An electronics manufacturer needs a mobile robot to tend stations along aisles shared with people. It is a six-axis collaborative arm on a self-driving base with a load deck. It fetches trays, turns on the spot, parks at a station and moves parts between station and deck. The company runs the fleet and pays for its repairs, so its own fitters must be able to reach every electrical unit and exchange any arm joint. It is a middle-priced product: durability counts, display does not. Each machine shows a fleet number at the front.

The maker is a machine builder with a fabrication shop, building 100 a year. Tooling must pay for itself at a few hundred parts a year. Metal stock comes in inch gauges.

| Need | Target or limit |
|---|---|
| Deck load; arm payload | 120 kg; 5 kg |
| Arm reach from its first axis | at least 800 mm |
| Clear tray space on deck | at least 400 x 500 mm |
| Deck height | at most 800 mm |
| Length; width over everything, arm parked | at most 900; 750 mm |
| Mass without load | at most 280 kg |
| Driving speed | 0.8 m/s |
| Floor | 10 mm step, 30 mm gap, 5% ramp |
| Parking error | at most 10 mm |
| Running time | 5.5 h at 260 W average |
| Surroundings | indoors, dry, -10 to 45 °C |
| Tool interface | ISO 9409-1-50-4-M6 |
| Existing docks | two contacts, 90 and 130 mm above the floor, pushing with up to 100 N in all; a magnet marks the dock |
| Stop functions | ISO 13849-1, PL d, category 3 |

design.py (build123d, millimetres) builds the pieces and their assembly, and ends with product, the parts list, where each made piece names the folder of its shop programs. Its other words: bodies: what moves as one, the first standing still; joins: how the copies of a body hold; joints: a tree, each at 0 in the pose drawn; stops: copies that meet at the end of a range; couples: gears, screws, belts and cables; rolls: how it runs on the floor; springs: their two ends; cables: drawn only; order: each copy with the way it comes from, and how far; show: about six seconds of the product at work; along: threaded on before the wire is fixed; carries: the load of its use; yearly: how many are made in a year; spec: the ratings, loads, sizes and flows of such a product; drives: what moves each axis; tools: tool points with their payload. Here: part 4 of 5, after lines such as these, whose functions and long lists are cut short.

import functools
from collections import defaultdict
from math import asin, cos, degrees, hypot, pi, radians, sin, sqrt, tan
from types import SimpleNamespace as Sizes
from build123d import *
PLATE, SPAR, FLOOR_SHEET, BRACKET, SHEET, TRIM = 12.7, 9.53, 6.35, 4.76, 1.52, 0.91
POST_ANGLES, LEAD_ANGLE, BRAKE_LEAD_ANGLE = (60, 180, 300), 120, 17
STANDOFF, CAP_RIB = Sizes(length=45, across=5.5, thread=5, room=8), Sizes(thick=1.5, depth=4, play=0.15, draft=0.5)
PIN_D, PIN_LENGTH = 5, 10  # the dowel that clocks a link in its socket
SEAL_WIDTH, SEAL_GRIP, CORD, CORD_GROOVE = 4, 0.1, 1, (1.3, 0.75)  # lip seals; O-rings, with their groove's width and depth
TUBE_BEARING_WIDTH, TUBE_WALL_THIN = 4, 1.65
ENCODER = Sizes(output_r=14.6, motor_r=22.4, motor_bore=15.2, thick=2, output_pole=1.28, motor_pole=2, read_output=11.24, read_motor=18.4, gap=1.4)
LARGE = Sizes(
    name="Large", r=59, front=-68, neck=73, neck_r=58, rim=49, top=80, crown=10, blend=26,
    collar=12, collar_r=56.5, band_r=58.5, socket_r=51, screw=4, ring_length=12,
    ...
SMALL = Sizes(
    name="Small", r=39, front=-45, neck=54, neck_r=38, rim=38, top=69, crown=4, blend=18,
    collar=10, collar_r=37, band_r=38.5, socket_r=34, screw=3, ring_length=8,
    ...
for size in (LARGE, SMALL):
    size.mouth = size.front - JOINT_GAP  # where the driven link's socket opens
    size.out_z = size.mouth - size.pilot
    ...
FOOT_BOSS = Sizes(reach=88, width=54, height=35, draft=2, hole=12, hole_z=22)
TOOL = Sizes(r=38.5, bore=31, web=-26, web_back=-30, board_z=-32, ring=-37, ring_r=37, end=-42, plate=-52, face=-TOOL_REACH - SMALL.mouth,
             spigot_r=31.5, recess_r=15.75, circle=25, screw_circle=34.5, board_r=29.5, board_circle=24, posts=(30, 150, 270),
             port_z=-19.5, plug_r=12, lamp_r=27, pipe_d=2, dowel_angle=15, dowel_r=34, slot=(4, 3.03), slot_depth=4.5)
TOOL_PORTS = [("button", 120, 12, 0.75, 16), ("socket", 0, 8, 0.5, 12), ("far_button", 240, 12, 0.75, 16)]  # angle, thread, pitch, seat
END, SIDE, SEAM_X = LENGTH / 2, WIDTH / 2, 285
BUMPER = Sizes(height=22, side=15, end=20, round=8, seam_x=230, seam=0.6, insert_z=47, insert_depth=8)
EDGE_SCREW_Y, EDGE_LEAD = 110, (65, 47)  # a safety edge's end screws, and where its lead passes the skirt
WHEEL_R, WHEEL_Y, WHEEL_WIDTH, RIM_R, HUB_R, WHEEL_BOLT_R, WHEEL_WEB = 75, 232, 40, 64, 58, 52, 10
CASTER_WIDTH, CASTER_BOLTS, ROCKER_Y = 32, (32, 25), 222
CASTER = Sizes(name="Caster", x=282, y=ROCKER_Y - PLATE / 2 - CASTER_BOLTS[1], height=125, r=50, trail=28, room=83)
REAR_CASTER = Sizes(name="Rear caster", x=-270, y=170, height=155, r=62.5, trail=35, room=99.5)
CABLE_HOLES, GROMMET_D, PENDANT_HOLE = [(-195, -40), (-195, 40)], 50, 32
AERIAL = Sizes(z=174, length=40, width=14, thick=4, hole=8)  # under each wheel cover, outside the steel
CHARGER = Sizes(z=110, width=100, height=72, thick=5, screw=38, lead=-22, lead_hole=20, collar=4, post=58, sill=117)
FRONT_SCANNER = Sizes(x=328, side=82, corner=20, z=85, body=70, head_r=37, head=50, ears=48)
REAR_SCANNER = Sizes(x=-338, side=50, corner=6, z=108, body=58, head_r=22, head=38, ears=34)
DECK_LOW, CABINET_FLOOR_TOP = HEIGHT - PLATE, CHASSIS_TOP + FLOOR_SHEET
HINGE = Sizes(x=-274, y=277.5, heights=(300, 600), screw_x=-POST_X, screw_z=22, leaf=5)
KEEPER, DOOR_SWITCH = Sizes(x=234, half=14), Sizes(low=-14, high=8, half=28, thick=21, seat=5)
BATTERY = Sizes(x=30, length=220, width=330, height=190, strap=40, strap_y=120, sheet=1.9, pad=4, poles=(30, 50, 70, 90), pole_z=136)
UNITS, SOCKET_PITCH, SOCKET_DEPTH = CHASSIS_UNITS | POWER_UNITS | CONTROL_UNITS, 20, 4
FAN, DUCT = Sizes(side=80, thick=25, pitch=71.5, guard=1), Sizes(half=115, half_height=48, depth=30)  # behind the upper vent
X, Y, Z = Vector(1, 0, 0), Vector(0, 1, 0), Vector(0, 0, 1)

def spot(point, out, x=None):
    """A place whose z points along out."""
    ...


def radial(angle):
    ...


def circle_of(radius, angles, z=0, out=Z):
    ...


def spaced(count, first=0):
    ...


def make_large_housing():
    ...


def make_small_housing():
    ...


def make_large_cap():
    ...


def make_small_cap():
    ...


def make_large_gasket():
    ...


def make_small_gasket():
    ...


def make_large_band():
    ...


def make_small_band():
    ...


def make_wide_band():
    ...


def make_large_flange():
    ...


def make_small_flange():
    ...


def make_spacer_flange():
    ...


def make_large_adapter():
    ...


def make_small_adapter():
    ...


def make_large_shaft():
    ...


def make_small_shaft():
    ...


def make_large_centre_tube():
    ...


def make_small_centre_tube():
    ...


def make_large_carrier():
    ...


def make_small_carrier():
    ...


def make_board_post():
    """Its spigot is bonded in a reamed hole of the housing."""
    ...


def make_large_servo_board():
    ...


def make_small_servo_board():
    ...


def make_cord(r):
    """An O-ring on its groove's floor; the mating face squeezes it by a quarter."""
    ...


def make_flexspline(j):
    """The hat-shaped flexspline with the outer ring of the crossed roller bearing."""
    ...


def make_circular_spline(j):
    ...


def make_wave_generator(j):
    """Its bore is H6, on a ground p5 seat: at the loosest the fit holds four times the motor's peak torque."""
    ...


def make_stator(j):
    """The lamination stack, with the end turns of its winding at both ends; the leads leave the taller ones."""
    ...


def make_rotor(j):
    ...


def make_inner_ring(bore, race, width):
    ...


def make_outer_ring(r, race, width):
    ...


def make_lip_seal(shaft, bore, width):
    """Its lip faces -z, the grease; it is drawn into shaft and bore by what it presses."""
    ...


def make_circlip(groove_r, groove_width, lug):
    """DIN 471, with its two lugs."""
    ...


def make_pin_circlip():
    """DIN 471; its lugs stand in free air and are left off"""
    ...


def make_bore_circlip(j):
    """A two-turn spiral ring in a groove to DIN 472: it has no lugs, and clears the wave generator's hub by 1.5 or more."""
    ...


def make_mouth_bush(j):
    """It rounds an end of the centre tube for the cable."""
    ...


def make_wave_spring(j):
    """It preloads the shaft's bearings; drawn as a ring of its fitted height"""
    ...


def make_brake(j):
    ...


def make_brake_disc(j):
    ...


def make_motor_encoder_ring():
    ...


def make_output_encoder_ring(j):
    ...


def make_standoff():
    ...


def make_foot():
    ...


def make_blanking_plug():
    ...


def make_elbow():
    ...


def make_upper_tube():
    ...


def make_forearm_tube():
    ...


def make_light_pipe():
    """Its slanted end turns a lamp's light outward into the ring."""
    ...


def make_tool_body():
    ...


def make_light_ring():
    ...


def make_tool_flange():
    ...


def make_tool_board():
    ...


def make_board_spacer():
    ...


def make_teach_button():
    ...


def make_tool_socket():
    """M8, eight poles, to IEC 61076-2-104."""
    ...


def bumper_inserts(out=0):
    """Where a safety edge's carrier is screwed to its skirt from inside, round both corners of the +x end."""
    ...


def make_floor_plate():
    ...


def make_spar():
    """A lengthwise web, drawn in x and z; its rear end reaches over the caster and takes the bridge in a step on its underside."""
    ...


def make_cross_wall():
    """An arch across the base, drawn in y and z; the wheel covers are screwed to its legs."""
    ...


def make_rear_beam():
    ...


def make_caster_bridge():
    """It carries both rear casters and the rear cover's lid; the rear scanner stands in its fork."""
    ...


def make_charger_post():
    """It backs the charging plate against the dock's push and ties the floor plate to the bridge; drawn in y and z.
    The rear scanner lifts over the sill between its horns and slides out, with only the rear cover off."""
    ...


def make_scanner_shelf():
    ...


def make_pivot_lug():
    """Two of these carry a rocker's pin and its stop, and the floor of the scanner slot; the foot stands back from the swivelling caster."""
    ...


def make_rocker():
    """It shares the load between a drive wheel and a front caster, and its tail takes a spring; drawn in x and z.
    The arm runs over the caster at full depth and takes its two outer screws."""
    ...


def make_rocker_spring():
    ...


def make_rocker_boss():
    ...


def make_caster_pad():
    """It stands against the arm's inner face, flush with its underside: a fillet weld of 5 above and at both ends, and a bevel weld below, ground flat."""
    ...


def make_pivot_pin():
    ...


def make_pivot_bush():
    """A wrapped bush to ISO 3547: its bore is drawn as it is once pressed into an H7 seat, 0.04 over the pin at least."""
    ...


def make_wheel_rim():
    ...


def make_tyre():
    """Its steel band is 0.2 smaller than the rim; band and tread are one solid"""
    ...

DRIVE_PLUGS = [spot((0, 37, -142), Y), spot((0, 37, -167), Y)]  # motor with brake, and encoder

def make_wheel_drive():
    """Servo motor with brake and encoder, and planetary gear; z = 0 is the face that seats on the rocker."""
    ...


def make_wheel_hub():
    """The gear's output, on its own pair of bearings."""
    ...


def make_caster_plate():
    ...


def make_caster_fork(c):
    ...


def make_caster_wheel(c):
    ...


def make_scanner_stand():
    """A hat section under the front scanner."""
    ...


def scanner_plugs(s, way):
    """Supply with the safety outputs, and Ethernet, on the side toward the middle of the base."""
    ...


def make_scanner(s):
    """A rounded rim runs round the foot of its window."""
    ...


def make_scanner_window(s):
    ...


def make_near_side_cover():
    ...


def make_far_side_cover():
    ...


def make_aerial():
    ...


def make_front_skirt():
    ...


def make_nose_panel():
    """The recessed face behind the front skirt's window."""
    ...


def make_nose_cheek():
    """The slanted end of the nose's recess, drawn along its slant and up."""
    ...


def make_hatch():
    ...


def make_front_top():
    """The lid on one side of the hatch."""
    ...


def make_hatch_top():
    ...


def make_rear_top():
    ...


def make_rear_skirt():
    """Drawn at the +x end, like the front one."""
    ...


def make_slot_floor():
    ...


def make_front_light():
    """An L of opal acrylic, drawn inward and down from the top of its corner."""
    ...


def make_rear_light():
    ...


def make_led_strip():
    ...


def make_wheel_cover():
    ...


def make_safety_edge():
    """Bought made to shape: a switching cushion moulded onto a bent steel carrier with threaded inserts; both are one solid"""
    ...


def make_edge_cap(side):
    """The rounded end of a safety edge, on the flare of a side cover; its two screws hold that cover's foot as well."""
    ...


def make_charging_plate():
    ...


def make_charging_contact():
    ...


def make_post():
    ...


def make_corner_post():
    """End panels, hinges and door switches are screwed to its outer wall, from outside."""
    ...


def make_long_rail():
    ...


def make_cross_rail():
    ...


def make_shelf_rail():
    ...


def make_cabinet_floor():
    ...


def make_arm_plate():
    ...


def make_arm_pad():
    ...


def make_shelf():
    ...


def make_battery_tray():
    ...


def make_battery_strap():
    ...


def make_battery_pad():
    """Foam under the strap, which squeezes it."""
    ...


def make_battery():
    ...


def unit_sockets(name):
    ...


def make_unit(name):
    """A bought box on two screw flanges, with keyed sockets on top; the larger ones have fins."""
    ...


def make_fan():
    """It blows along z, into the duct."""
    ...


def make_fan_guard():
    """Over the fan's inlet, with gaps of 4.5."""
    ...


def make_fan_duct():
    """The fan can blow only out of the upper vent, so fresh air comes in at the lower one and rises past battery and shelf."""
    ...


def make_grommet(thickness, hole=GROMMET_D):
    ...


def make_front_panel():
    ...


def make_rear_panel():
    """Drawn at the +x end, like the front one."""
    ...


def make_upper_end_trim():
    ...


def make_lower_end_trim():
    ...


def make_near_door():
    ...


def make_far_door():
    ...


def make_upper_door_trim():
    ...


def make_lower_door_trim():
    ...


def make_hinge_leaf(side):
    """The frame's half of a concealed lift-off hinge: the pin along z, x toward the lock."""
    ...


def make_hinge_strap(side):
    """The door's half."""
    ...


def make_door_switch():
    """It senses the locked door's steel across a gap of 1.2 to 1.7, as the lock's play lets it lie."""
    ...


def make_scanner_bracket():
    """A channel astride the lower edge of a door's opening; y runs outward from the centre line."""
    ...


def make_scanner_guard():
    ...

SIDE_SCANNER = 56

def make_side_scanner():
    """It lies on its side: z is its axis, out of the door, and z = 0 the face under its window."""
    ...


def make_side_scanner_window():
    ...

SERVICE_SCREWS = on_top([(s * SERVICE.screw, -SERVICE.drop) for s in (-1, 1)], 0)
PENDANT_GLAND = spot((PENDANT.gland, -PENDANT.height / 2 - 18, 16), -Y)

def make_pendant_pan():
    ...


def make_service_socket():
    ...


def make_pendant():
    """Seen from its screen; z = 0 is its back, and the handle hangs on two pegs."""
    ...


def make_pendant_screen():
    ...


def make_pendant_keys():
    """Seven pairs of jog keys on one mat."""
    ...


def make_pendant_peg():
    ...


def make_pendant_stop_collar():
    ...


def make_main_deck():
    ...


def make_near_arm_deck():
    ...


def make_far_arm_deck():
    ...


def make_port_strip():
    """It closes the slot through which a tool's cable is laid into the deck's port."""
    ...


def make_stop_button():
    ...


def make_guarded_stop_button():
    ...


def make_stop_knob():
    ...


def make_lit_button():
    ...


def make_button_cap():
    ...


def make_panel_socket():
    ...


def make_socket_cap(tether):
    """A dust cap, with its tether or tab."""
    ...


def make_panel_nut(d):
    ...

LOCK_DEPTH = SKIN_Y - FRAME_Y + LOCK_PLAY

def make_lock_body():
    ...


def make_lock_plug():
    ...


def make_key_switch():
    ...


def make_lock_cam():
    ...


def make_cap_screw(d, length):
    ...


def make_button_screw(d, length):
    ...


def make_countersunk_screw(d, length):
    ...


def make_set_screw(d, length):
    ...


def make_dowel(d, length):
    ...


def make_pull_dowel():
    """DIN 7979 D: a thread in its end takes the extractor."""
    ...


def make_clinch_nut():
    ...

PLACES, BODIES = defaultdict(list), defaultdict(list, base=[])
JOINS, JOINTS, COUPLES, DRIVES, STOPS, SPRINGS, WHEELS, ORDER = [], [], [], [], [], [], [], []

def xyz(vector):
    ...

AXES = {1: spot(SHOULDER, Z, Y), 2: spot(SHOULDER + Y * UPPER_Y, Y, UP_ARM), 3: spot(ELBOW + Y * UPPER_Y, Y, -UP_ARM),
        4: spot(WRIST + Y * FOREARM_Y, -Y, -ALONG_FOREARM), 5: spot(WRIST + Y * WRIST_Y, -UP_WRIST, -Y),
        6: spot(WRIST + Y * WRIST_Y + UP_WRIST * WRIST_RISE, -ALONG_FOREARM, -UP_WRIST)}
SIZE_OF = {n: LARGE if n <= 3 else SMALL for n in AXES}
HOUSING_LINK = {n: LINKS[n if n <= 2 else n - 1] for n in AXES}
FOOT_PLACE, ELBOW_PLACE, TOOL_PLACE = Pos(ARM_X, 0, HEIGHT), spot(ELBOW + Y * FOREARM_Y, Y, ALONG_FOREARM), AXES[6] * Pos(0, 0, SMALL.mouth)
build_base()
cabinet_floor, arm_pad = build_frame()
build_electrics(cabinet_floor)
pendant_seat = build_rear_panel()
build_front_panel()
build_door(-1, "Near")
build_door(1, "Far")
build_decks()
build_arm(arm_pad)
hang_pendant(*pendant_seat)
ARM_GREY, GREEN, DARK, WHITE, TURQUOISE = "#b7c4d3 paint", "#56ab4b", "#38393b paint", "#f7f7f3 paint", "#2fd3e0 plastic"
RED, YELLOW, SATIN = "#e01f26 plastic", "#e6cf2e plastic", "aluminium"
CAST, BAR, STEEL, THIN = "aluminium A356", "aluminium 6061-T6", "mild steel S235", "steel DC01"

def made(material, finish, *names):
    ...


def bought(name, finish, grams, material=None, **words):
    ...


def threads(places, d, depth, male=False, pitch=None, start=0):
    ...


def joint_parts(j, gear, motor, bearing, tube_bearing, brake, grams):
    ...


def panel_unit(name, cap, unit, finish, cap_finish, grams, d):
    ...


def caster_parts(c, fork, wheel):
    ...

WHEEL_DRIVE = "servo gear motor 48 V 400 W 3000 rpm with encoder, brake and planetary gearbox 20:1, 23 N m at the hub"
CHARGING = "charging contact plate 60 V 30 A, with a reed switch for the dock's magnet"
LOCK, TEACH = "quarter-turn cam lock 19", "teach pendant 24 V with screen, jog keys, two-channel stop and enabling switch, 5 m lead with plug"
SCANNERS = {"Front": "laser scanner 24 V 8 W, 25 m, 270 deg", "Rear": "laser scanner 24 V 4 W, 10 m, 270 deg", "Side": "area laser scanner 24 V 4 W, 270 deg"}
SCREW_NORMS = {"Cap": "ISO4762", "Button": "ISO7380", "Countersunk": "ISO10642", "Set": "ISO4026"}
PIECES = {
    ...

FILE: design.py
    **made("silicone", GREEN + " plastic", "Large band", "Small band", "Wide band"), **made("foam", "black rubber", "Large gasket", "Small gasket"),
    **made("acrylic", TURQUOISE, "Light ring", "Front light", "Rear light"),
    **made("FR4", "green", "Large servo board", "Small servo board", "Tool board"),
    **made(STEEL, DARK, "Floor plate", "Spar", "Cross wall", "Rear beam", "Caster bridge", "Charger post", "Scanner shelf", "Pivot lug", "Rocker", "Rocker boss", "Caster pad",
           "Wheel rim", "Cabinet floor", "Post", "Corner post", "Long rail", "Cross rail", "Shelf rail", "Arm plate", "Arm pad"),
    **made(THIN, DARK, "Near side cover", "Far side cover", "Front skirt", "Rear skirt", "Front top", "Hatch top", "Rear top", "Nose panel", "Nose cheek", "Slot floor",
           "Pendant pan", "Fan duct", "Upper end trim", "Lower end trim", "Upper door trim", "Lower door trim", "Scanner bracket", "Battery tray"),
    **made(THIN, WHITE, "Front panel", "Rear panel", "Near door", "Far door"),
    **made(THIN, "zinc steel", "Battery strap", "Scanner stand"), **made("spring steel", "blackened steel", "Rocker spring"),

    **joint_parts(LARGE, "size 25, high torque", "85 x 26, 48 V 800 W, 2 N m, 3 N m peak, 4000 rpm", 6805, 6702, 2, (640, 560, 140, 630, 210, 300, 25)),
    **joint_parts(SMALL, "size 14, high torque", "50 x 20, 48 V 120 W, 0.28 N m, 0.8 N m peak, 4000 rpm", 6803, 6700, 0.3, (200, 110, 35, 170, 50, 90, 8)),
    "Motor encoder ring": bought(f"two-track nonius magnet ring {2 * ENCODER.motor_r:g} x {2 * ENCODER.motor_bore:g}, 32 pole pairs of {ENCODER.motor_pole}, on steel", "dark grey plastic", 9),
    "Cap standoff": bought(f"hexagon standoff M3x{STANDOFF.length}, male and female, steel", "zinc steel", 9, "steel",
                           threads=threads([Pos()], 3, 6, True) + threads([Pos(0, 0, STANDOFF.length)], 3, 8)),
    "Pull dowel": bought(f"dowel pin DIN 7979 D {PIN_D}x{PIN_LENGTH}", "steel", 1.3, "steel"), "Dowel 3x8": {"bought": "ISO2338 3x8"},
    "Blanking plug": bought(f"blanking plug for a hole of {FOOT_BOSS.hole}", ARM_GREY.replace("paint", "plastic"), 1, "nylon"),
    "Board spacer": bought("spacer 3.2 x 6 x 2", "brass", 0.3, "brass"),
    "Light pipe": bought("right-angle light pipe 2 x 11", "clear", 0.04, "acrylic"),
    "Teach button": bought("push button M12 24 V", "white plastic", 6, threads=threads([Pos()], 12, 12, True, 0.75)),
    "Tool socket": bought("M8 socket, 8 poles", "steel", 6, threads=threads([Pos()], 8, 10, True, 0.5)),
    "Wheel drive": bought(WHEEL_DRIVE, "black paint", 3900),
    "Wheel hub": bought(WHEEL_DRIVE, "steel", 1400, threads=threads(circle_of(WHEEL_BOLT_R, spaced(6, 30), WHEEL_Y - ROCKER_Y + WHEEL_WIDTH - WHEEL_WEB), 6, 12)),
    "Tyre": bought("press-on polyurethane tyre 150 x 40 x 128", "#2b2b2b rubber", 330, "polyurethane"),
    **caster_parts(CASTER, 430, 380), **caster_parts(REAR_CASTER, 500, 520),
    "Pivot bush": bought("flanged PTFE-lined bush 20 x 23 x 21.5", "bronze", 19, "bronze"), "Circlip": bought("circlip DIN 471 20 x 1.2", "blackened steel", 1, "spring steel"),
    "Dowel 6x16": {"bought": "ISO2338 6x16"}, "Clinch nut": {"bought": "CLINCH M4"},
    "Front scanner": bought(SCANNERS["Front"], "black plastic", 600), "Front scanner window": bought(SCANNERS["Front"], RED, 200),
    "Rear scanner": bought(SCANNERS["Rear"], "black plastic", 140), "Rear scanner window": bought(SCANNERS["Rear"], RED, 40),
    "Side scanner": bought(SCANNERS["Side"], "#7fb0dc plastic", 140, threads=threads([spot((s * 20, -SIDE_SCANNER / 2, -7), -Y) for s in (-1, 1)], 3, 7)),
    "Side scanner window": bought(SCANNERS["Side"], RED, 30),
    "Safety edge": bought("safety bumper 22 x 15, made to shape on a bent steel carrier, active round its corners, with 8.2 k resistor", "black rubber", 560,
                          threads=threads(bumper_inserts(), 4, BUMPER.insert_depth)),
    **{f"{hand} edge cap": bought(f"end cap for the safety bumper, {hand.lower()} hand", "black plastic", 12, "nylon") for hand in ("Right", "Left")},
    "LED strip": bought("24 V LED strip 0.6 W, 60 long", "white plastic", 2),
    "Charging plate": bought(CHARGING, "dark grey plastic", 45), "Charging contact": bought(CHARGING, "copper", 45, "copper"),
    "Battery": bought("LiFePO4 battery 51.2 V 40 Ah with BMS, protection, thermistor, on/off input and 200 W heater that the charger feeds first below 5 deg C", "#27476e paint", 23000),
    "Battery pad": bought("self-adhesive foam tape 40 x 4", "black rubber", 5, "foam"),
    **{name: bought(what, finish, grams) for name, (*_, grams, finish, what) in UNITS.items()},

    "Fan": bought("fan 80 x 25, 24 V 6 W, 120 m3/h free, 170 Pa", "black plastic", 110), "Fan guard": bought("finger guard 80 x 80", "zinc steel", 12, "steel"),
    "Aerial": bought("self-adhesive flat aerial for metal faces, 2.4 and 5 GHz, with coaxial lead", "black plastic", 8),
    "Door switch": bought("inductive safety switch 24 V, PL d, 4 mm", "yellow plastic", 60),
    "Brake key switch": bought("key switch 19 mm, spring return, 2 NO, 24 V", "chrome", 45, threads=threads([Pos()], 19, 14, True, 1, 0.5)),
    "Service socket": bought("DC charging socket 8 mm, 60 V 8 A, with fuse and blocking diode", "black plastic", 45, threads=threads(SERVICE_SCREWS, 3, 8)),
    **{f"{name} grommet": bought(f"grommet {hole} for {thickness:.1f} mm", "black rubber", grams, "rubber") for name, hole, thickness, grams in (
        ("Floor", GROMMET_D, FLOOR_SHEET, 8), ("Spar", GROMMET_D, SPAR, 10), ("Plate", GROMMET_D, PLATE, 12), ("Pendant", PENDANT_HOLE, SHEET, 1))},
    **panel_unit("Stop button", "Stop knob", "emergency stop button 22 mm, 2 NC, 24 V, with legend plate", YELLOW, RED, 45, 22),
    **panel_unit("Guarded stop button", "Guarded stop knob", "emergency stop button 22 mm, 2 NC, 24 V, with guard", YELLOW, RED, 55, 22),
    **panel_unit("Start button", "Start button cap", "push button 19 mm, green ring lamp 24 V", "#5fc463 plastic", "steel", 15, 19),
    **panel_unit("Reset button", "Reset button cap", "push button 19 mm, yellow ring lamp 24 V", "#e0d66a plastic", "steel", 15, 19),
    **panel_unit("Ethernet socket", "Ethernet socket cap", "RJ45 panel socket 22 mm with cap", "black plastic", "#24808f plastic", 20, 22),
    **panel_unit("USB socket", "USB socket cap", "USB panel socket 22 mm with cap", "black plastic", "black plastic", 20, 22),
    **{f"Panel nut M{d}": bought(f"panel nut M{d}x1", "steel", 4, "brass", threads=threads([Pos(0, 0, 3)], d, 3, False, 1)) for d in (19, 22)},
    "Lock body": bought(LOCK, "chrome", 35, threads=threads([Pos()], 19, 14, True, 1, 0.5)), "Lock cam": bought("cam 42 for a 6 square", "zinc steel", 14, "steel"),
    "Lock plug": bought(LOCK, "chrome", 20, threads=threads([spot((0, 0, -LOCK_DEPTH - 2.5), -Z)], 4, 9)),
    **{f"{name} {half}": bought(f"concealed lift-off hinge, {hand} hand, {what}", "zinc steel", grams, "mild steel S235") for name, hand in (("Hinge", "left"), ("Far hinge", "right"))
       for half, what, grams in (("leaf", "screw-on half", 55), ("strap", "weld-on half", 26))},
    "Pendant peg": bought("self-clinching keyhole peg 5.4", "steel", 2, "steel"),
    "Pendant": bought(TEACH, "#24405e plastic", 1150), "Pendant screen": bought(TEACH, "#161616 plastic", 120), "Pendant keys": bought(TEACH, "white plastic", 8),
    "Pendant stop collar": bought(TEACH, YELLOW, 6), "Pendant stop knob": bought(TEACH, RED, 8),
    **{name: {"bought": f"{SCREW_NORMS[name.split()[0]]} {name.split()[2]}"} for name in PLACES if " screw M" in name},
}


# ---------------------------------------------------------------- cables, all of them
# Runs are tied to spars, posts and rails every 150 mm, and to a standoff in each joint; ties and plug shells aren't drawn
PLUS, MINUS, POWER, CONTROL, SAFETY, DATA = "red rubber", "black rubber", "orange rubber", "grey rubber", "yellow rubber", "green rubber"
AERIAL_LEAD, PLUG_HEIGHT = "brown rubber", 14
TERMINALS = {
    **{name: [Pos(p) for p in unit_sockets(name)] for name in UNITS},
    "Battery": [spot((x, -BATTERY.width / 2 - 14, BATTERY.pole_z), -Y) for x in BATTERY.poles],
    "Aerial": [spot((0, 0, -AERIAL.thick), -Z)], "Door switch": [spot((DOOR_SWITCH.low, 0, 8), -X)], "Service socket": [spot((u, 0, -30), -Z) for u in (-10, 10)],
    "Charging plate": [spot((u, CHARGER.lead + v, -CHARGER.collar), -Z) for u, v in ((-5, 0), (5, 0), (0, 6))],
    "Wheel drive": DRIVE_PLUGS, "Pendant": [PENDANT_GLAND], "Fan": [spot((-FAN.side / 2, -20, -FAN.thick / 2), -X)],
    "Front scanner": scanner_plugs(FRONT_SCANNER, -1), "Rear scanner": scanner_plugs(REAR_SCANNER, 1),
    "Side scanner": [spot((s * SIDE_SCANNER / 2, 0, -34), X * s) for s in (-1, 1)], "Safety edge": [spot((END, *EDGE_LEAD), -X)],
    **{name: [spot((0, 0, -depth), -Z), spot((9.5, 0, -15), X)] for name, depth in (
        ("Stop button", 38), ("Guarded stop button", 38), ("Start button", 20), ("Reset button", 20), ("Ethernet socket", 28), ("USB socket", 28),
        ("Brake key switch", 36), ("LED strip", 2.5))}}


def terminal(piece, socket=0, number=1):
    return (PLACES[piece][number - 1] * TERMINALS[piece][socket]).position


def cable(d, finish, *way):
    """Straight runs, with bends of three diameters. A body's name holds for the corners that follow it."""
    body, corners = "base", []
    for item in way:
        if isinstance(item, str):
            body = item
        else:
            corners.append((body, Vector(item)))
    runs = [(b - a).normalized() for (_, a), (_, b) in zip(corners, corners[1:])]
    through = [(*corners[0], runs[0])]
    for (body, corner), before, after in zip(corners[1:], runs, runs[1:]):
        lead = 3 * d * tan(radians(before.get_angle(after)) / 2)
        through += [(body, corner - before * lead, before), (body, corner + after * lead, after)]
    through.append((*corners[-1], runs[-1]))
    kept = through[:1] + [b for a, b in zip(through, through[1:]) if (b[1] - a[1]).length > 2]
    return {"d": d, "finish": finish, "through": [[body, xyz(point), xyz(run)] for body, point, run in kept]}


def pair(*way):
    """A red and a black core, side by side."""
    return [cable(1.3, finish, *(p if isinstance(p, str) else Vector(p) + Vector(s, s, s) for p in way)) for finish, s in ((PLUS, 0.5), (MINUS, -0.5))]


def in_joint(n, *points):
    return [(AXES[n] * Pos(p)).position for p in points]


def up_from(j, plug, z):
    """From a plug on a joint's board, up to a height under the cap."""
    return [radial(plug[1]) * plug[0] + Z * height for height in (j.board_z + j.board, z)]


def neck_way(n):
    """Over the board, down past its flat edge, into the neck."""
    j = SIZE_OF[n]
    z = j.board_z + j.board + PLUG_HEIGHT + j.bus_d
    return in_joint(n, *up_from(j, j.neck_plug, z), (j.riser, 0, z), (j.riser, 0, j.bus_d / 2))


def tube_way(n):
    """A service loop that lies loose inside the standoffs, and winds up or opens as the joint turns; then into the centre tube."""
    j = SIZE_OF[n]
    r, z = 6 * SIZE_OF[n + 1 if n == 3 else n].bus_d + 1.5, j.loop_z
    corners = [radial(POST_ANGLES[1] - 60) * 2 * r, radial(POST_ANGLES[0] - 60) * 2 * r, radial(POST_ANGLES[2]) * r, Vector()]
    return in_joint(n, *up_from(j, j.tube_plug, z), *(corner + Z * z for corner in corners))


def arm_bus():
    """The daisy chain from J1's board to the tool's."""
    large, small, board = LARGE.bus_d, SMALL.bus_d, (TOOL_PLACE * Pos(0, 0, TOOL.board_z)).position
    return [cable(large, POWER, "shoulder", *neck_way(1), "upper arm", *tube_way(2)[::-1]),
            cable(large, POWER, "upper arm", *neck_way(2), *neck_way(3)[::-1]),
            cable(small, POWER, "upper arm", *tube_way(3), "forearm", ELBOW_PLACE.position, *neck_way(4)[::-1]),
            cable(small, POWER, "forearm", *tube_way(4), "wrist 1", *neck_way(5)[::-1]),
            cable(small, POWER, "wrist 1", *tube_way(5), "wrist 2", *neck_way(6)[::-1]),
            cable(small, POWER, "wrist 2", *tube_way(6), "tool", board)]


def joint_leads(n):
    """The motor's three phases, its thermistor's twin lead, and the brake's pair: all end on top of the board, where a hand reaches them."""
    j, motor, brake = SIZE_OF[n], radial(LEAD_ANGLE), radial(BRAKE_LEAD_ANGLE)
    top, notch, beside = j.board_z + j.board, j.notch[1] + j.core_d + 0.4, Z.cross(motor) * (j.core_d + 0.1)
    arch, riser = top + PLUG_HEIGHT + 1, brake * (j.riser + 1)
    rise = lambda r, k: [motor * r + beside * k + Z * z for z in (j.stator_back + j.rear_turns, j.wall + 6)] + [motor * notch + beside * 1.9 * k + Z * (j.board_z - 6)]
    entry = [(notch, top + 5), (j.motor_plug_r + 4, top + 5)] if j is LARGE else [(notch, arch), (j.motor_plug_r - 1.25, arch), (j.motor_plug_r - 1.25, top)]
    phases = [[*rise(j.lead_r, k), *(motor * r + beside * 1.9 * k + Z * z for r, z in entry)] for k in (-1, 0, 1)]
    sense = [*rise(j.lead_r + j.core_d + 0.1, 0)[:2], *(motor * notch + beside * 3 + Z * z for z in (j.board_z - 6, arch + 2)), *up_from(j, j.sense_plug, arch + 2)[::-1]]
    coil = [brake * j.brake_r + Z * (j.wall + 8), riser + Z * (j.wall + 8), riser + Z * (top + 12), *up_from(j, j.brake_plug, top + 12)[::-1]]
    return [*(cable(j.core_d, POWER, HOUSING_LINK[n], *in_joint(n, *way)) for way in phases), cable(1, CONTROL, HOUSING_LINK[n], *in_joint(n, *sense)),
            *pair(HOUSING_LINK[n], *in_joint(n, *coil))]


def tool_way(angle, depth):
    way, port = radial(angle), Z * TOOL.port_z
    points = way * (TOOL.r - 1 - depth) + port, way * TOOL.plug_r + port, way * TOOL.plug_r + Z * TOOL.board_z
    return ["tool", *((TOOL_PLACE * Pos(p)).position for p in points)]


def pendant_way():
    """Four metres of spare lead lie in loose loops under the pendant's pan."""
    start, low, high = terminal("Pendant"), CABINET_FLOOR_TOP + 4, 290
    loops = [(start.X + 9 * k + dx, y, z) for k in range(4) for dx, y, z in ((0, 185, high), (0, 185, low), (0, -185, low), (9, -185, high))]
    return [start, (start.X, start.Y, high), *loops]


def door_way(side, number):
    """From a side scanner along its door, then down beside the hinges, where it hangs free and follows the door."""
    start = terminal("Side scanner", number - 1, number)
    return [f"{('near', 'far')[number - 1]} door", start, (HINGE.x + 34, start.Y, start.Z), "base", (HINGE.x + 34, start.Y, 400), (HINGE.x + 44, side * 240, 370)]


CABLES = [
    # Battery rail
    cable(7, PLUS, terminal("Battery"), (60, -210, 360), (60, -210, 295), (200, -210, 295), (200, -135, 295), terminal("Main fuse")),
    cable(7, PLUS, terminal("Main fuse", 3), (260, -135, 325), (260, -195, 325), (190, -195, 325), terminal("Isolator")),
    cable(7, PLUS, terminal("Isolator", 1), (210, -195, 345), (308, -195, 345), (308, -140, 345), terminal("Contactor")),
    cable(7, PLUS, terminal("Isolator", 2), (230, -195, 312), (280, -195, 312), terminal("Charge fuse")),
    cable(7, PLUS, terminal("Contactor", 2), (348, -140, 320), (348, -70, 320), terminal("Contactor", 2, 2)),
    cable(7, PLUS, terminal("Contactor", 0, 2), (308, -70, 310), (365, -70, 310), (365, 10, 310), (270, 10, 310), terminal("Terminal block", 1)),
    cable(7, MINUS, terminal("Battery", 1), (80, -220, 360), (80, -220, 295), (250, -220, 295), (250, 30, 295), terminal("Terminal block", 5)),
    cable(7, PLUS, terminal("Charge fuse", 1), (300, -195, 330), (300, 208, 330), (180, 208, 330), terminal("Control fuse")),
    cable(4, PLUS, terminal("Control fuse", 1), (200, 208, 290), (230, 208, 290), (230, 140, 290), terminal("Converter")),
    cable(4, MINUS, terminal("Terminal block", 9), (330, 30, 290), (330, 140, 290), (250, 140, 290), terminal("Converter", 1)),
    cable(3, PLUS, terminal("Control fuse", 2), (220, 208, 265), (245, 208, 265), (245, 235, 265), (245, 235, 460), (245, 205, 460), (-165, 205, 460), (-165, 125, 460),
          (-165, 125, 495), (-165, 100, 495), terminal("Arm socket", 2)),
    # Charging, from the dock and from the service socket
    cable(6, PLUS, terminal("Charging plate"), (-350, 5, 88), (-350, 55, 88), (-350, 55, 150), (-200, 55, 150), (-200, 55, 230), (-125, 55, 230), (-125, 180, 230),
          (200, 180, 230), (200, 180, 305), (200, -60, 305), terminal("Contactor", 0, 3)),
    cable(6, PLUS, terminal("Contactor", 2, 3), (240, -60, 300), (240, -155, 300), (320, -155, 300), (320, -195, 300), terminal("Charge fuse", 2)),
    cable(6, MINUS, terminal("Charging plate", 1), (-305, -5, 88), (-305, -5, 150), (-305, 45, 150), (-200, 45, 150), (-200, 45, 270), (-200, 170, 270), (215, 170, 270),
          (215, 170, 310), (215, 30, 310), (270, 30, 310), terminal("Terminal block", 6)),
    cable(3, PLUS, terminal("Service socket"), (-270, -50, 346), (-270, -50, 455), (340, -50, 455), (340, -50, 380), (340, -195, 380),
          terminal("Charge fuse", 3)),
    cable(3, MINUS, terminal("Service socket", 1), (-270, -70, 346), (-270, -45, 346), (-270, -45, 455), (310, -45, 455), (310, -45, 290), (310, 30, 290),
          terminal("Terminal block", 8)),
    *pair(terminal("Charging plate", 2), (-355, 0, 94), (-355, -70, 94), (-355, -70, 145), (270, -70, 145), (270, 0, 145), terminal("Input block", 8)),
    # Drive rail, wheel motors and arm
    cable(7, POWER, terminal("Terminal block"), (250, 10, 280), (190, 10, 280), (190, 10, 455), (-210, 10, 455), (-210, -40, 455), (-210, -40, 295), (-210, -145, 295),
          terminal("Wheel driver")),
    cable(7, POWER, terminal("Terminal block", 7), (290, 30, 295), (290, 215, 295), (-210, 215, 295), (-210, 145, 295), terminal("Wheel driver", 3, 2)),
    cable(7, POWER, terminal("Terminal block", 2), (290, 10, 455), (290, 125, 455), (130, 125, 455), (130, 125, 555), (50, 125, 555), terminal("Arm controller", 4)),
    cable(7, POWER, terminal("Arm controller"), (-30, 125, 555), (-30, 55, 555), (-185, 55, 555), (-185, 100, 555), terminal("Arm socket", 1)),
    cable(5, POWER, terminal("Arm socket"), (-205, 100, 545), (-205, 0, 545), (-260, 0, 545), "shoulder", *tube_way(1)[::-1]),
    cable(7, POWER, "right rocker", terminal("Wheel drive"), (0, -80, 205), "base", (-90, -80, 205), (-90, -80, 140), (-90, -35, 140), (-185, -35, 140),
          (-185, -35, 235), (-125, -35, 235), (-125, -145, 235), (-125, -145, 295), (-170, -145, 295), terminal("Wheel driver", 2)),
    cable(7, POWER, "left rocker", terminal("Wheel drive", 0, 2), (0, 80, 205), "base", (-90, 80, 205), (-90, 80, 140), (-90, 35, 140), (-195, 35, 140), (-195, 35, 295),
          (-125, 35, 295), (-125, 145, 295), (-170, 145, 295), terminal("Wheel driver", 5, 2)),
    cable(5, DATA, "right rocker", terminal("Wheel drive", 1), (0, -55, 135), "base", (-190, -55, 135), (-190, -55, 235), (-135, -55, 235), (-135, -125, 235),
          (-135, -125, 280), (-170, -125, 280), terminal("Wheel driver", 5)),
    cable(5, DATA, "left rocker", terminal("Wheel drive", 1, 2), (0, 55, 135), "base", (0, 90, 135), (-205, 90, 135), (-205, 35, 135), (-205, 35, 280), (-205, 125, 280),
          (-170, 125, 280), terminal("Wheel driver", 2, 2)),
    # 24 V rail
    cable(4, CONTROL, terminal("Converter", 2), (270, 140, 400), (270, -95, 400), (300, -95, 400), (300, -95, 535), (220, -95, 535), terminal("Safety controller", 19)),
    cable(4, CONTROL, terminal("Converter", 3), (290, 140, 460), (256, 140, 460), (256, -125, 460), (256, -125, 525), (30, -125, 525),
          terminal("Navigation computer", 4)),
    cable(4, CONTROL, terminal("Converter", 4), (310, 140, 495), (310, 110, 495), (220, 110, 495), (220, 160, 495), terminal("Network switch", 3)),
    cable(4, CONTROL, terminal("Converter", 5), (330, 140, 455), (330, 210, 455), (70, 210, 455), (70, 210, 545), (70, 125, 545), terminal("Arm controller", 5)),
    *pair(terminal("Fan"), (335, -115, 508), (335, -115, 530), (220, -115, 530), terminal("Safety controller", 14)),
    # Stop circuit
    cable(7, SAFETY, terminal("Safety controller", 15), (140, -95, 545), (140, -40, 545), (140, -40, 455), (-200, -40, 455), (-200, -40, 205), (-200, -90, 205),
          (-200, -90, 140), (230, -90, 140), (230, 0, 140), terminal("Input block", 6)),
    cable(4, SAFETY, terminal("Safety controller", 16), (160, -95, 565), (160, 125, 565), (30, 125, 565), terminal("Arm controller", 3)),
    cable(3, SAFETY, terminal("Contactor", 1), (328, -140, 450), (328, -185, 450), (220, -185, 450), (220, -185, 530), (220, -155, 530),
          terminal("Safety controller", 4)),
    cable(3, SAFETY, terminal("Contactor", 1, 2), (328, -70, 295), (328, -135, 295), (328, -135, 530), (220, -135, 530), terminal("Safety controller", 9)),
    cable(3, SAFETY, terminal("Contactor", 1, 3), (220, -60, 295), (220, -95, 295), (295, -95, 295), (295, -95, 530), (200, -95, 530),
          terminal("Safety controller", 18)),
    cable(4, SAFETY, terminal("Stop button"), (-310, -215, 605), (140, -215, 605), (140, -155, 605), terminal("Safety controller")),
    cable(4, SAFETY, terminal("Stop button", 0, 2), (-310, 215, 605), (-310, -115, 605), (140, -115, 605), terminal("Safety controller", 10)),
    cable(4, SAFETY, terminal("Stop button", 0, 3), (295, -200, 605), (200, -200, 605), (200, -155, 605), terminal("Safety controller", 3)),
    cable(4, SAFETY, terminal("Pendant socket", 1), (-200, 203, 430), (-200, -30, 430), (-200, -30, 460), (160, -30, 460), (160, -30, 535),
          (160, -115, 535), terminal("Safety controller", 11)),
    cable(4, SAFETY, *door_way(-1, 1), (-230, -240, 345), (-150, -240, 345), (-150, -240, 460), (-150, -190, 460), (140, -190, 460), (140, -190, 535), (140, -135, 535),
          terminal("Safety controller", 5)),
    cable(4, SAFETY, *door_way(1, 2), (-230, 240, 345), (-230, 210, 345), (-195, 210, 345), (-195, 210, 425), (-195, -25, 425), (-195, -25, 460), (180, -25, 460),
          (180, -25, 535), (180, -115, 535), terminal("Safety controller", 12)),
    cable(3, SAFETY, terminal("Door switch"), (225, -268, 600), (215, -240, 600), (180, -240, 600), (180, -155, 600), terminal("Safety controller", 2)),
    cable(3, SAFETY, terminal("Door switch", 0, 2), (225, 268, 600), (215, 240, 600), (165, 240, 600), (165, 240, 565), (165, -115, 565), (200, -115, 565),
          terminal("Safety controller", 13)),
    cable(3, SAFETY, terminal("Brake key switch"), (-310, -215, 455), (160, -215, 455), (160, -185, 455), (160, -185, 530), (160, -155, 530),
          terminal("Safety controller", 1)),
    cable(4, SAFETY, terminal("Arm socket", 3), (-145, 100, 530), (180, 100, 530), (180, -95, 530), terminal("Safety controller", 17)),
    cable(5, SAFETY, terminal("Wheel driver", 1), (-190, -145, 280), (-190, -220, 280), (-155, -220, 280), (-155, -220, 455), (160, -220, 455), (160, -220, 545),
          (160, -135, 545), terminal("Safety controller", 6)),
    cable(5, SAFETY, terminal("Wheel driver", 4, 2), (-190, 145, 425), (-190, -55, 425), (-190, -55, 460), (120, -55, 460), (120, -135, 460), (120, -135, 545),
          (180, -135, 545), terminal("Safety controller", 7)),
    cable(4, SAFETY, terminal("Guarded stop button"), (-160, -90, 113), (-160, -90, 85), (-55, -90, 85), (-55, -90, 130), (230, -90, 130), (230, -40, 130),
          terminal("Input block")),
    cable(4, SAFETY, terminal("Guarded stop button", 0, 2), (-160, 90, 113), (-160, 90, 145), (230, 90, 145), (230, 40, 145), terminal("Input block", 12)),
    cable(5, SAFETY, terminal("Front scanner"), (250, -10, 110), (250, 25, 110), (250, 25, 145), (250, -20, 145), terminal("Input block", 4)),
    cable(5, SAFETY, terminal("Rear scanner"), (-200, -10, 133), (-200, 85, 133), (250, 85, 133), (250, 0, 133), terminal("Input block", 7)),
    *pair(terminal("Safety edge"), (370, 65, 47), (370, 65, 75), (370, 20, 75), (270, 20, 75), terminal("Input block", 11)),
    *pair(terminal("Safety edge", 0, 2), (-365, -65, 47), (-365, -65, 145), (-365, -85, 145), (235, -85, 145), (235, -85, 80), (235, 20, 80), (250, 20, 80),
          terminal("Input block", 10)),
    # Buttons and lamps
    cable(3, CONTROL, terminal("Start button", 0, 2), (310, -215, 535), (50, -215, 535), (50, -125, 535), terminal("Navigation computer", 5)),
    cable(3, CONTROL, terminal("Start button", 1, 2), (365, -220, 535), (365, -220, 360), (120, -220, 360), terminal("Battery", 3)),
    cable(3, CONTROL, terminal("Start button", 1), (335, -248, 134), (335, -145, 134), (250, -145, 134), (250, -40, 134), terminal("Input block", 1)),
    cable(3, CONTROL, terminal("Reset button", 1), (335, -248, 105), (335, -225, 105), (360, -225, 105), (360, -90, 105), (270, -90, 105), (270, -40, 105),
          terminal("Input block", 2)),
    *pair(terminal("LED strip"), (335, -240, 110), (335, -220, 110), (355, -220, 110), (355, -85, 110), (270, -85, 110), (270, -20, 110), terminal("Input block", 5)),
    *pair(terminal("LED strip", 0, 2), (335, 240, 110), (335, 225, 110), (365, 225, 110), (365, 225, 75), (365, 40, 75), (270, 40, 75), terminal("Input block", 14)),
    *pair(terminal("LED strip", 0, 3), (-320, 225, 160), (-320, 225, 145), (-320, 115, 145), (250, 115, 145), (250, 115, 125), (250, 40, 125),
          terminal("Input block", 13)),
    *pair(terminal("LED strip", 0, 4), (-320, -225, 160), (-320, -225, 145), (-320, -90, 145), (230, -90, 145), (230, -20, 145), terminal("Input block", 3)),
    # CAN, Ethernet, USB and aerials
    cable(4, DATA, terminal("Battery", 2), (100, -220, 360), (100, -220, 530), (45, -220, 530), (45, -125, 530), (-10, -125, 530), terminal("Navigation computer", 2)),
    cable(4, DATA, terminal("Navigation computer"), (-50, -125, 520), (-85, -125, 520), (-85, -125, 460), (-240, -125, 460), (-240, -125, 285), (-210, -125, 285),
          terminal("Wheel driver", 3)),
    cable(4, DATA, terminal("Wheel driver", 4), (-190, -125, 275), (-160, -125, 275), (-160, -50, 275), (-210, -50, 275), (-210, 125, 275),
          terminal("Wheel driver", 0, 2)),
    cable(4, DATA, terminal("Wheel driver", 1, 2), (-190, 125, 275), (-190, 170, 275), (195, 170, 275), (195, 52, 275), terminal("Inertial sensor")),
    cable(6, CONTROL, *pendant_way(), (-220, -185, 290), (-220, 203, 290), terminal("Pendant socket")),
    cable(5, DATA, terminal("Pendant socket", 2), (-180, 203, 285), (-105, 203, 285), (-105, 245, 285), (-105, 245, 555), (-10, 245, 555), (-10, 125, 555),
          terminal("Arm controller", 1)),
    cable(5, DATA, terminal("Network switch"), (160, 160, 570), (160, 125, 570), (10, 125, 570), terminal("Arm controller", 2)),
    cable(5, DATA, terminal("Network switch", 1), (180, 160, 535), (10, 160, 535), (10, -125, 535), terminal("Navigation computer", 3)),
    cable(5, DATA, terminal("Network switch", 2), (200, 160, 505), (235, 160, 505), (235, 95, 505), (190, 95, 505), terminal("Wireless client", 1)),
    cable(5, DATA, terminal("Network switch", 9), (240, 180, 545), (240, -75, 545), (200, -75, 545), terminal("Safety controller", 23)),
    cable(5, DATA, terminal("Ethernet socket"), (305, -210, 475), (305, -210, 530), (185, -210, 530), (185, 180, 530), (220, 180, 530), terminal("Network switch", 8)),
    cable(5, DATA, terminal("Network switch", 5), (160, 180, 500), (125, 180, 500), (125, 180, 465), (125, -35, 465), (-195, -35, 465), (-195, -35, 130),
          (165, -35, 130), (165, 0, 130), terminal("Code camera")),
    cable(5, DATA, terminal("Network switch", 6), (180, 180, 525), (180, -30, 525), (180, -30, 455), (-195, -30, 455), (-195, -30, 125), (200, -30, 125), (200, -30, 75),
          (200, 10, 75), (200, 10, 110), terminal("Front scanner", 1)),
    cable(5, DATA, terminal("Network switch", 7), (200, 180, 505), (135, 180, 505), (135, 180, 465), (135, -30, 465), (-205, -30, 465), (-205, -30, 133),
          (-205, 10, 133), terminal("Rear scanner", 1)),
    cable(4, DATA, terminal("USB socket"), (300, -205, 415), (300, -205, 460), (-30, -205, 460), (-30, -205, 520), (-30, -125, 520), terminal("Navigation computer", 1)),
    cable(3, AERIAL_LEAD, terminal("Aerial"), (0, -120, 174), (0, -120, 135), (-210, -120, 135), (-210, -35, 135), (-210, -35, 470), (130, -35, 470), (130, 95, 470),
          (130, 95, 495), (170, 95, 495), terminal("Wireless client")),
    cable(3, AERIAL_LEAD, terminal("Aerial", 0, 2), (0, 120, 174), (0, 120, 145), (-220, 120, 145), (-220, -25, 145), (-190, -25, 145), (-190, -25, 455),
          (210, -25, 455), (210, 65, 455), (210, 65, 485), (210, 95, 485), terminal("Wireless client", 2)),
    # Inside the arm
    *arm_bus(), *(lead for n in AXES for lead in joint_leads(n)), *(lead for port in TOOL_PORTS[::2] for lead in pair(*tool_way(port[1], 12))),
    cable(2.5, CONTROL, *tool_way(TOOL_PORTS[1][1], 10)),
]


def copies(piece, shape):
    return [place * shape for place in PLACES[piece]]


if __name__ == "__main__":
    assembly = Compound(children=[
        *copies("Foot", make_foot()),  # Foot
        *copies("Large housing", make_large_housing()),  # Large housing
        *copies("Small housing", make_small_housing()),  # Small housing
        *copies("Elbow", make_elbow()),  # Elbow
        *copies("Upper tube", make_upper_tube()),  # Upper tube
        *copies("Forearm tube", make_forearm_tube()),  # Forearm tube
        *copies("Main deck", make_main_deck()),  # Main deck
        *copies("Near arm deck", make_near_arm_deck()),  # Near arm deck
        *copies("Far arm deck", make_far_arm_deck()),  # Far arm deck
        *copies("Port strip", make_port_strip()),  # Port strip
        *copies("Shelf", make_shelf()),  # Shelf
        *copies("Large output flange", make_large_flange()),  # Large output flange
        *copies("Small output flange", make_small_flange()),  # Small output flange
        *copies("Spacer flange", make_spacer_flange()),  # Spacer flange
        *copies("Large adapter plate", make_large_adapter()),  # Large adapter plate
        *copies("Small adapter plate", make_small_adapter()),  # Small adapter plate
        *copies("Tool body", make_tool_body()),  # Tool body
        *copies("Tool flange", make_tool_flange()),  # Tool flange
        *copies("Scanner guard", make_scanner_guard()),  # Scanner guard
        *copies("Hatch", make_hatch()),  # Hatch
        *copies("Large motor shaft", make_large_shaft()),  # Large motor shaft
        *copies("Small motor shaft", make_small_shaft()),  # Small motor shaft
        *copies("Pivot pin", make_pivot_pin()),  # Pivot pin
        *copies("Large centre tube", make_large_centre_tube()),  # Large centre tube
        *copies("Small centre tube", make_small_centre_tube()),  # Small centre tube
        *copies("Large encoder carrier", make_large_carrier()),  # Large encoder carrier
        *copies("Small encoder carrier", make_small_carrier()),  # Small encoder carrier
        *copies("Large cap", make_large_cap()),  # Large cap
        *copies("Small cap", make_small_cap()),  # Small cap
        *copies("Wheel cover", make_wheel_cover()),  # Wheel cover
        *copies("Green cap", make_large_cap()),  # Green cap
        *copies("Large band", make_large_band()),  # Large band
        *copies("Small band", make_small_band()),  # Small band
        *copies("Wide band", make_wide_band()),  # Wide band
        *copies("Large gasket", make_large_gasket()),  # Large gasket
        *copies("Small gasket", make_small_gasket()),  # Small gasket
        *copies("Light ring", make_light_ring()),  # Light ring
        *copies("Front light", make_front_light()),  # Front light
        *copies("Rear light", make_rear_light()),  # Rear light
        *copies("Large servo board", make_large_servo_board()),  # Large servo board
        *copies("Small servo board", make_small_servo_board()),  # Small servo board
        *copies("Tool board", make_tool_board()),  # Tool board
        *copies("Floor plate", make_floor_plate()),  # Floor plate
        *copies("Spar", make_spar()),  # Spar
        *copies("Cross wall", make_cross_wall()),  # Cross wall
        *copies("Rear beam", make_rear_beam()),  # Rear beam
        *copies("Caster bridge", make_caster_bridge()),  # Caster bridge
        *copies("Charger post", make_charger_post()),  # Charger post
        *copies("Scanner shelf", make_scanner_shelf()),  # Scanner shelf
        *copies("Pivot lug", make_pivot_lug()),  # Pivot lug
        *copies("Rocker", make_rocker()),  # Rocker
        *copies("Rocker boss", make_rocker_boss()),  # Rocker boss
        *copies("Caster pad", make_caster_pad()),  # Caster pad
        *copies("Wheel rim", make_wheel_rim()),  # Wheel rim
        *copies("Cabinet floor", make_cabinet_floor()),  # Cabinet floor
        *copies("Post", make_post()),  # Post
        *copies("Corner post", make_corner_post()),  # Corner post
        *copies("Long rail", make_long_rail()),  # Long rail
        *copies("Cross rail", make_cross_rail()),  # Cross rail
        *copies("Shelf rail", make_shelf_rail()),  # Shelf rail
        *copies("Arm plate", make_arm_plate()),  # Arm plate
        *copies("Arm pad", make_arm_pad()),  # Arm pad
        *copies("Near side cover", make_near_side_cover()),  # Near side cover
        *copies("Far side cover", make_far_side_cover()),  # Far side cover
        *copies("Front skirt", make_front_skirt()),  # Front skirt
        *copies("Rear skirt", make_rear_skirt()),  # Rear skirt
        *copies("Front top", make_front_top()),  # Front top
        *copies("Hatch top", make_hatch_top()),  # Hatch top
        *copies("Rear top", make_rear_top()),  # Rear top
        *copies("Nose panel", make_nose_panel()),  # Nose panel
        *copies("Nose cheek", make_nose_cheek()),  # Nose cheek
        *copies("Slot floor", make_slot_floor()),  # Slot floor
        *copies("Pendant pan", make_pendant_pan()),  # Pendant pan
        *copies("Fan duct", make_fan_duct()),  # Fan duct
        *copies("Upper end trim", make_upper_end_trim()),  # Upper end trim
        *copies("Lower end trim", make_lower_end_trim()),  # Lower end trim
        *copies("Upper door trim", make_upper_door_trim()),  # Upper door trim
        *copies("Lower door trim", make_lower_door_trim()),  # Lower door trim
        *copies("Scanner bracket", make_scanner_bracket()),  # Scanner bracket
        *copies("Battery tray", make_battery_tray()),  # Battery tray
        *copies("Front panel", make_front_panel()),  # Front panel
        *copies("Rear panel", make_rear_panel()),  # Rear panel
        *copies("Near door", make_near_door()),  # Near door
        *copies("Far door", make_far_door()),  # Far door
        *copies("Battery strap", make_battery_strap()),  # Battery strap
        *copies("Scanner stand", make_scanner_stand()),  # Scanner stand
        *copies("Rocker spring", make_rocker_spring()),  # Rocker spring
        *copies("Large flexspline", make_flexspline(LARGE)),  # Large flexspline
        *copies("Large circular spline", make_circular_spline(LARGE)),  # Large circular spline
        *copies("Large wave generator", make_wave_generator(LARGE)),  # Large wave generator
        *copies("Large front gear O-ring", make_cord(LARGE.cord_rs[0])),  # Large front gear O-ring
        *copies("Large rear gear O-ring", make_cord(LARGE.cord_rs[1])),  # Large rear gear O-ring
        *copies("Large stator", make_stator(LARGE)),  # Large stator
        *copies("Large rotor", make_rotor(LARGE)),  # Large rotor
        *copies("Large bearing inner ring", make_inner_ring(LARGE.journal, LARGE.race_r, LARGE.bearing_w)),  # Large bearing inner ring
        *copies("Large bearing outer ring", make_outer_ring(LARGE.bearing_r, LARGE.race_r, LARGE.bearing_w)),  # Large bearing outer ring
        *copies("Large tube bearing inner ring", make_inner_ring(LARGE.tube_journal, LARGE.tube_race, TUBE_BEARING_WIDTH)),  # Large tube bearing inner ring
        *copies("Large tube bearing outer ring", make_outer_ring(LARGE.tube_bearing_r, LARGE.tube_race, TUBE_BEARING_WIDTH)),  # Large tube bearing outer ring
        *copies("Large adapter seal", make_lip_seal(LARGE.land_r, LARGE.bearing_r, SEAL_WIDTH)),  # Large adapter seal
        *copies("Large flange seal", make_lip_seal(LARGE.nose_r, *LARGE.nose_seal)),  # Large flange seal
        *copies("Large shaft circlip", make_circlip(*LARGE.shaft_groove, LARGE.clip_lug)),  # Large shaft circlip
        *copies("Large bore circlip", make_bore_circlip(LARGE)),  # Large bore circlip
        *copies("Large wave spring", make_wave_spring(LARGE)),  # Large wave spring
        *copies("Large brake", make_brake(LARGE)),  # Large brake
        *copies("Large brake disc", make_brake_disc(LARGE)),  # Large brake disc
        *copies("Large mouth bush", make_mouth_bush(LARGE)),  # Large mouth bush
        *copies("Large output encoder ring", make_output_encoder_ring(LARGE)),  # Large output encoder ring
        *copies("Small flexspline", make_flexspline(SMALL)),  # Small flexspline
        *copies("Small circular spline", make_circular_spline(SMALL)),  # Small circular spline
        *copies("Small wave generator", make_wave_generator(SMALL)),  # Small wave generator
        *copies("Small front gear O-ring", make_cord(SMALL.cord_rs[0])),  # Small front gear O-ring
        *copies("Small rear gear O-ring", make_cord(SMALL.cord_rs[1])),  # Small rear gear O-ring
        *copies("Small stator", make_stator(SMALL)),  # Small stator
        *copies("Small rotor", make_rotor(SMALL)),  # Small rotor
        *copies("Small bearing inner ring", make_inner_ring(SMALL.journal, SMALL.race_r, SMALL.bearing_w)),  # Small bearing inner ring
        *copies("Small bearing outer ring", make_outer_ring(SMALL.bearing_r, SMALL.race_r, SMALL.bearing_w)),  # Small bearing outer ring
        *copies("Small tube bearing inner ring", make_inner_ring(SMALL.tube_journal, SMALL.tube_race, TUBE_BEARING_WIDTH)),  # Small tube bearing inner ring
        *copies("Small tube bearing outer ring", make_outer_ring(SMALL.tube_bearing_r, SMALL.tube_race, TUBE_BEARING_WIDTH)),  # Small tube bearing outer ring
        *copies("Small adapter seal", make_lip_seal(SMALL.land_r, SMALL.bearing_r, SEAL_WIDTH)),  # Small adapter seal
        *copies("Small flange seal", make_lip_seal(SMALL.nose_r, *SMALL.nose_seal)),  # Small flange seal
        *copies("Small shaft circlip", make_circlip(*SMALL.shaft_groove, SMALL.clip_lug)),  # Small shaft circlip
        *copies("Small bore circlip", make_bore_circlip(SMALL)),  # Small bore circlip
        *copies("Small wave spring", make_wave_spring(SMALL)),  # Small wave spring
        *copies("Small brake", make_brake(SMALL)),  # Small brake
        *copies("Small brake disc", make_brake_disc(SMALL)),  # Small brake disc
        *copies("Small mouth bush", make_mouth_bush(SMALL)),  # Small mouth bush
        *copies("Small output encoder ring", make_output_encoder_ring(SMALL)),  # Small output encoder ring
        *copies("Motor encoder ring", make_motor_encoder_ring()),  # Motor encoder ring
        *copies("Board post", make_board_post()),  # Board post
        *copies("Cap standoff", make_standoff()),  # Cap standoff
        *copies("Pull dowel", make_pull_dowel()),  # Pull dowel
        *copies("Dowel 3x8", make_dowel(3, 8)),  # Dowel 3x8
        *copies("Blanking plug", make_blanking_plug()),  # Blanking plug
        *copies("Board spacer", make_board_spacer()),  # Board spacer
        *copies("Light pipe", make_light_pipe()),  # Light pipe
        *copies("Teach button", make_teach_button()),  # Teach button
        *copies("Tool socket", make_tool_socket()),  # Tool socket
        *copies("Wheel drive", make_wheel_drive()),  # Wheel drive
        *copies("Wheel hub", make_wheel_hub()),  # Wheel hub
        *copies("Tyre", make_tyre()),  # Tyre
        *copies("Caster plate", make_caster_plate()),  # Caster plate
        *copies("Caster fork", make_caster_fork(CASTER)),  # Caster fork
        *copies("Caster wheel", make_caster_wheel(CASTER)),  # Caster wheel
        *copies("Rear caster plate", make_caster_plate()),  # Rear caster plate
        *copies("Rear caster fork", make_caster_fork(REAR_CASTER)),  # Rear caster fork
        *copies("Rear caster wheel", make_caster_wheel(REAR_CASTER)),  # Rear caster wheel
        *copies("Pivot bush", make_pivot_bush()),  # Pivot bush
        *copies("Circlip", make_pin_circlip()),  # Circlip
        *copies("Dowel 6x16", make_dowel(6, 16)),  # Dowel 6x16
        *copies("Clinch nut", make_clinch_nut()),  # Clinch nut
        *copies("Front scanner", make_scanner(FRONT_SCANNER)),  # Front scanner
        *copies("Front scanner window", make_scanner_window(FRONT_SCANNER)),  # Front scanner window
        *copies("Rear scanner", make_scanner(REAR_SCANNER)),  # Rear scanner
        *copies("Rear scanner window", make_scanner_window(REAR_SCANNER)),  # Rear scanner window
        *copies("Side scanner", make_side_scanner()),  # Side scanner

        *copies("Side scanner window", make_side_scanner_window()),  # Side scanner window
        *copies("Safety edge", make_safety_edge()),  # Safety edge
        *copies("Right edge cap", make_edge_cap(-1)),  # Right edge cap
        *copies("Left edge cap", make_edge_cap(1)),  # Left edge cap
        *copies("LED strip", make_led_strip()),  # LED strip
        *copies("Charging plate", make_charging_plate()),  # Charging plate
        *copies("Charging contact", make_charging_contact()),  # Charging contact
        *copies("Battery", make_battery()),  # Battery
        *copies("Battery pad", make_battery_pad()),  # Battery pad
        *copies("Code camera", make_unit("Code camera")),  # Code camera
        *copies("Input block", make_unit("Input block")),  # Input block
        *copies("Wheel driver", make_unit("Wheel driver")),  # Wheel driver
        *copies("Inertial sensor", make_unit("Inertial sensor")),  # Inertial sensor
        *copies("Pendant socket", make_unit("Pendant socket")),  # Pendant socket
        *copies("Control fuse", make_unit("Control fuse")),  # Control fuse
        *copies("Main fuse", make_unit("Main fuse")),  # Main fuse
        *copies("Charge fuse", make_unit("Charge fuse")),  # Charge fuse
        *copies("Isolator", make_unit("Isolator")),  # Isolator
        *copies("Contactor", make_unit("Contactor")),  # Contactor
        *copies("Terminal block", make_unit("Terminal block")),  # Terminal block
        *copies("Converter", make_unit("Converter")),  # Converter
        *copies("Arm controller", make_unit("Arm controller")),  # Arm controller
        *copies("Arm socket", make_unit("Arm socket")),  # Arm socket
        *copies("Navigation computer", make_unit("Navigation computer")),  # Navigation computer
        *copies("Safety controller", make_unit("Safety controller")),  # Safety controller
        *copies("Network switch", make_unit("Network switch")),  # Network switch
        *copies("Wireless client", make_unit("Wireless client")),  # Wireless client
        *copies("Fan", make_fan()),  # Fan
        *copies("Fan guard", make_fan_guard()),  # Fan guard
        *copies("Aerial", make_aerial()),  # Aerial
        *copies("Door switch", make_door_switch()),  # Door switch
        *copies("Brake key switch", make_key_switch()),  # Brake key switch
        *copies("Service socket", make_service_socket()),  # Service socket
        *copies("Floor grommet", make_grommet(FLOOR_SHEET)),  # Floor grommet
        *copies("Spar grommet", make_grommet(SPAR)),  # Spar grommet
        *copies("Plate grommet", make_grommet(PLATE)),  # Plate grommet
        *copies("Pendant grommet", make_grommet(SHEET, PENDANT_HOLE)),  # Pendant grommet
        *copies("Stop button", make_stop_button()),  # Stop button
        *copies("Stop knob", make_stop_knob()),  # Stop knob
        *copies("Guarded stop button", make_guarded_stop_button()),  # Guarded stop button
        *copies("Guarded stop knob", make_stop_knob()),  # Guarded stop knob
        *copies("Start button", make_lit_button()),  # Start button
        *copies("Start button cap", make_button_cap()),  # Start button cap
        *copies("Reset button", make_lit_button()),  # Reset button
        *copies("Reset button cap", make_button_cap()),  # Reset button cap
        *copies("Ethernet socket", make_panel_socket()),  # Ethernet socket
        *copies("Ethernet socket cap", make_socket_cap(-30)),  # Ethernet socket cap
        *copies("USB socket", make_panel_socket()),  # USB socket
        *copies("USB socket cap", make_socket_cap(21)),  # USB socket cap
        *copies("Panel nut M19", make_panel_nut(19)),  # Panel nut M19
        *copies("Panel nut M22", make_panel_nut(22)),  # Panel nut M22
        *copies("Lock body", make_lock_body()),  # Lock body
        *copies("Lock cam", make_lock_cam()),  # Lock cam
        *copies("Lock plug", make_lock_plug()),  # Lock plug
        *copies("Hinge leaf", make_hinge_leaf(-1)),  # Hinge leaf
        *copies("Hinge strap", make_hinge_strap(-1)),  # Hinge strap
        *copies("Far hinge leaf", make_hinge_leaf(1)),  # Far hinge leaf
        *copies("Far hinge strap", make_hinge_strap(1)),  # Far hinge strap
        *copies("Pendant peg", make_pendant_peg()),  # Pendant peg
        *copies("Pendant", make_pendant()),  # Pendant
        *copies("Pendant screen", make_pendant_screen()),  # Pendant screen
        *copies("Pendant keys", make_pendant_keys()),  # Pendant keys
        *copies("Pendant stop collar", make_pendant_stop_collar()),  # Pendant stop collar
        *copies("Pendant stop knob", make_stop_knob()),  # Pendant stop knob
        *copies("Set screw M5x12 with thread lock", make_set_screw(5, 12)),  # Set screw M5x12 with thread lock
        *copies("Countersunk screw M6x20 with thread lock", make_countersunk_screw(6, 20)),  # Countersunk screw M6x20 with thread lock
        *copies("Cap screw M6x12 with thread lock", make_cap_screw(6, 12)),  # Cap screw M6x12 with thread lock
        *copies("Button screw M4x8 with thread lock", make_button_screw(4, 8)),  # Button screw M4x8 with thread lock
        *copies("Button screw M4x12 with thread lock", make_button_screw(4, 12)),  # Button screw M4x12 with thread lock
        *copies("Cap screw M4x12", make_cap_screw(4, 12)),  # Cap screw M4x12
        *copies("Countersunk screw M4x20 with thread lock", make_countersunk_screw(4, 20)),  # Countersunk screw M4x20 with thread lock
        *copies("Cap screw M4x16 with thread lock", make_cap_screw(4, 16)),  # Cap screw M4x16 with thread lock
        *copies("Cap screw M6x16 with thread lock", make_cap_screw(6, 16)),  # Cap screw M6x16 with thread lock
        *copies("Cap screw M6x8 with thread lock", make_cap_screw(6, 8)),  # Cap screw M6x8 with thread lock
        *copies("Cap screw M3x8 with thread lock", make_cap_screw(3, 8)),  # Cap screw M3x8 with thread lock
        *copies("Cap screw M4x35 with thread lock", make_cap_screw(4, 35)),  # Cap screw M4x35 with thread lock
        *copies("Countersunk screw M4x12 with thread lock", make_countersunk_screw(4, 12)),  # Countersunk screw M4x12 with thread lock
        *copies("Cap screw M4x12 with thread lock", make_cap_screw(4, 12)),  # Cap screw M4x12 with thread lock
        *copies("Cap screw M3x20 with thread lock", make_cap_screw(3, 20)),  # Cap screw M3x20 with thread lock
        *copies("Cap screw M3x25 with thread lock", make_cap_screw(3, 25)),  # Cap screw M3x25 with thread lock
        *copies("Cap screw M3x10 with thread lock", make_cap_screw(3, 10)),  # Cap screw M3x10 with thread lock
        *copies("Cap screw M2.5x12 with thread lock", make_cap_screw(2.5, 12)),  # Cap screw M2.5x12 with thread lock
        *copies("Countersunk screw M3x8 with thread lock", make_countersunk_screw(3, 8)),  # Countersunk screw M3x8 with thread lock
        *copies("Cap screw M3x25", make_cap_screw(3, 25)),  # Cap screw M3x25
        *copies("Cap screw M3x12", make_cap_screw(3, 12)),  # Cap screw M3x12
        *copies("Cap screw M8x20 with thread lock", make_cap_screw(8, 20)),  # Cap screw M8x20 with thread lock
    ])

product = {
    "name": "Mobile manipulator: six-axis collaborative robot arm on a differential-drive base",
    "yearly": 100,
    "pieces": PIECES,
    "bodies": BODIES,
    "joins": JOINS,
    "joints": JOINTS,
    "stops": STOPS,
    "springs": SPRINGS,
    "couples": COUPLES,
    # J4 holds 10.5 N m of its 14 with the load 50 off the flange. The brakes give 202 and 30 N m at the joints, under the gears' peaks.
    "drives": DRIVES,
    "tools": [{"on": "Tool flange-1", "at": xyz((TOOL_PLACE * Pos(0, 0, TOOL.face)).position), "payload_kg": 5}],
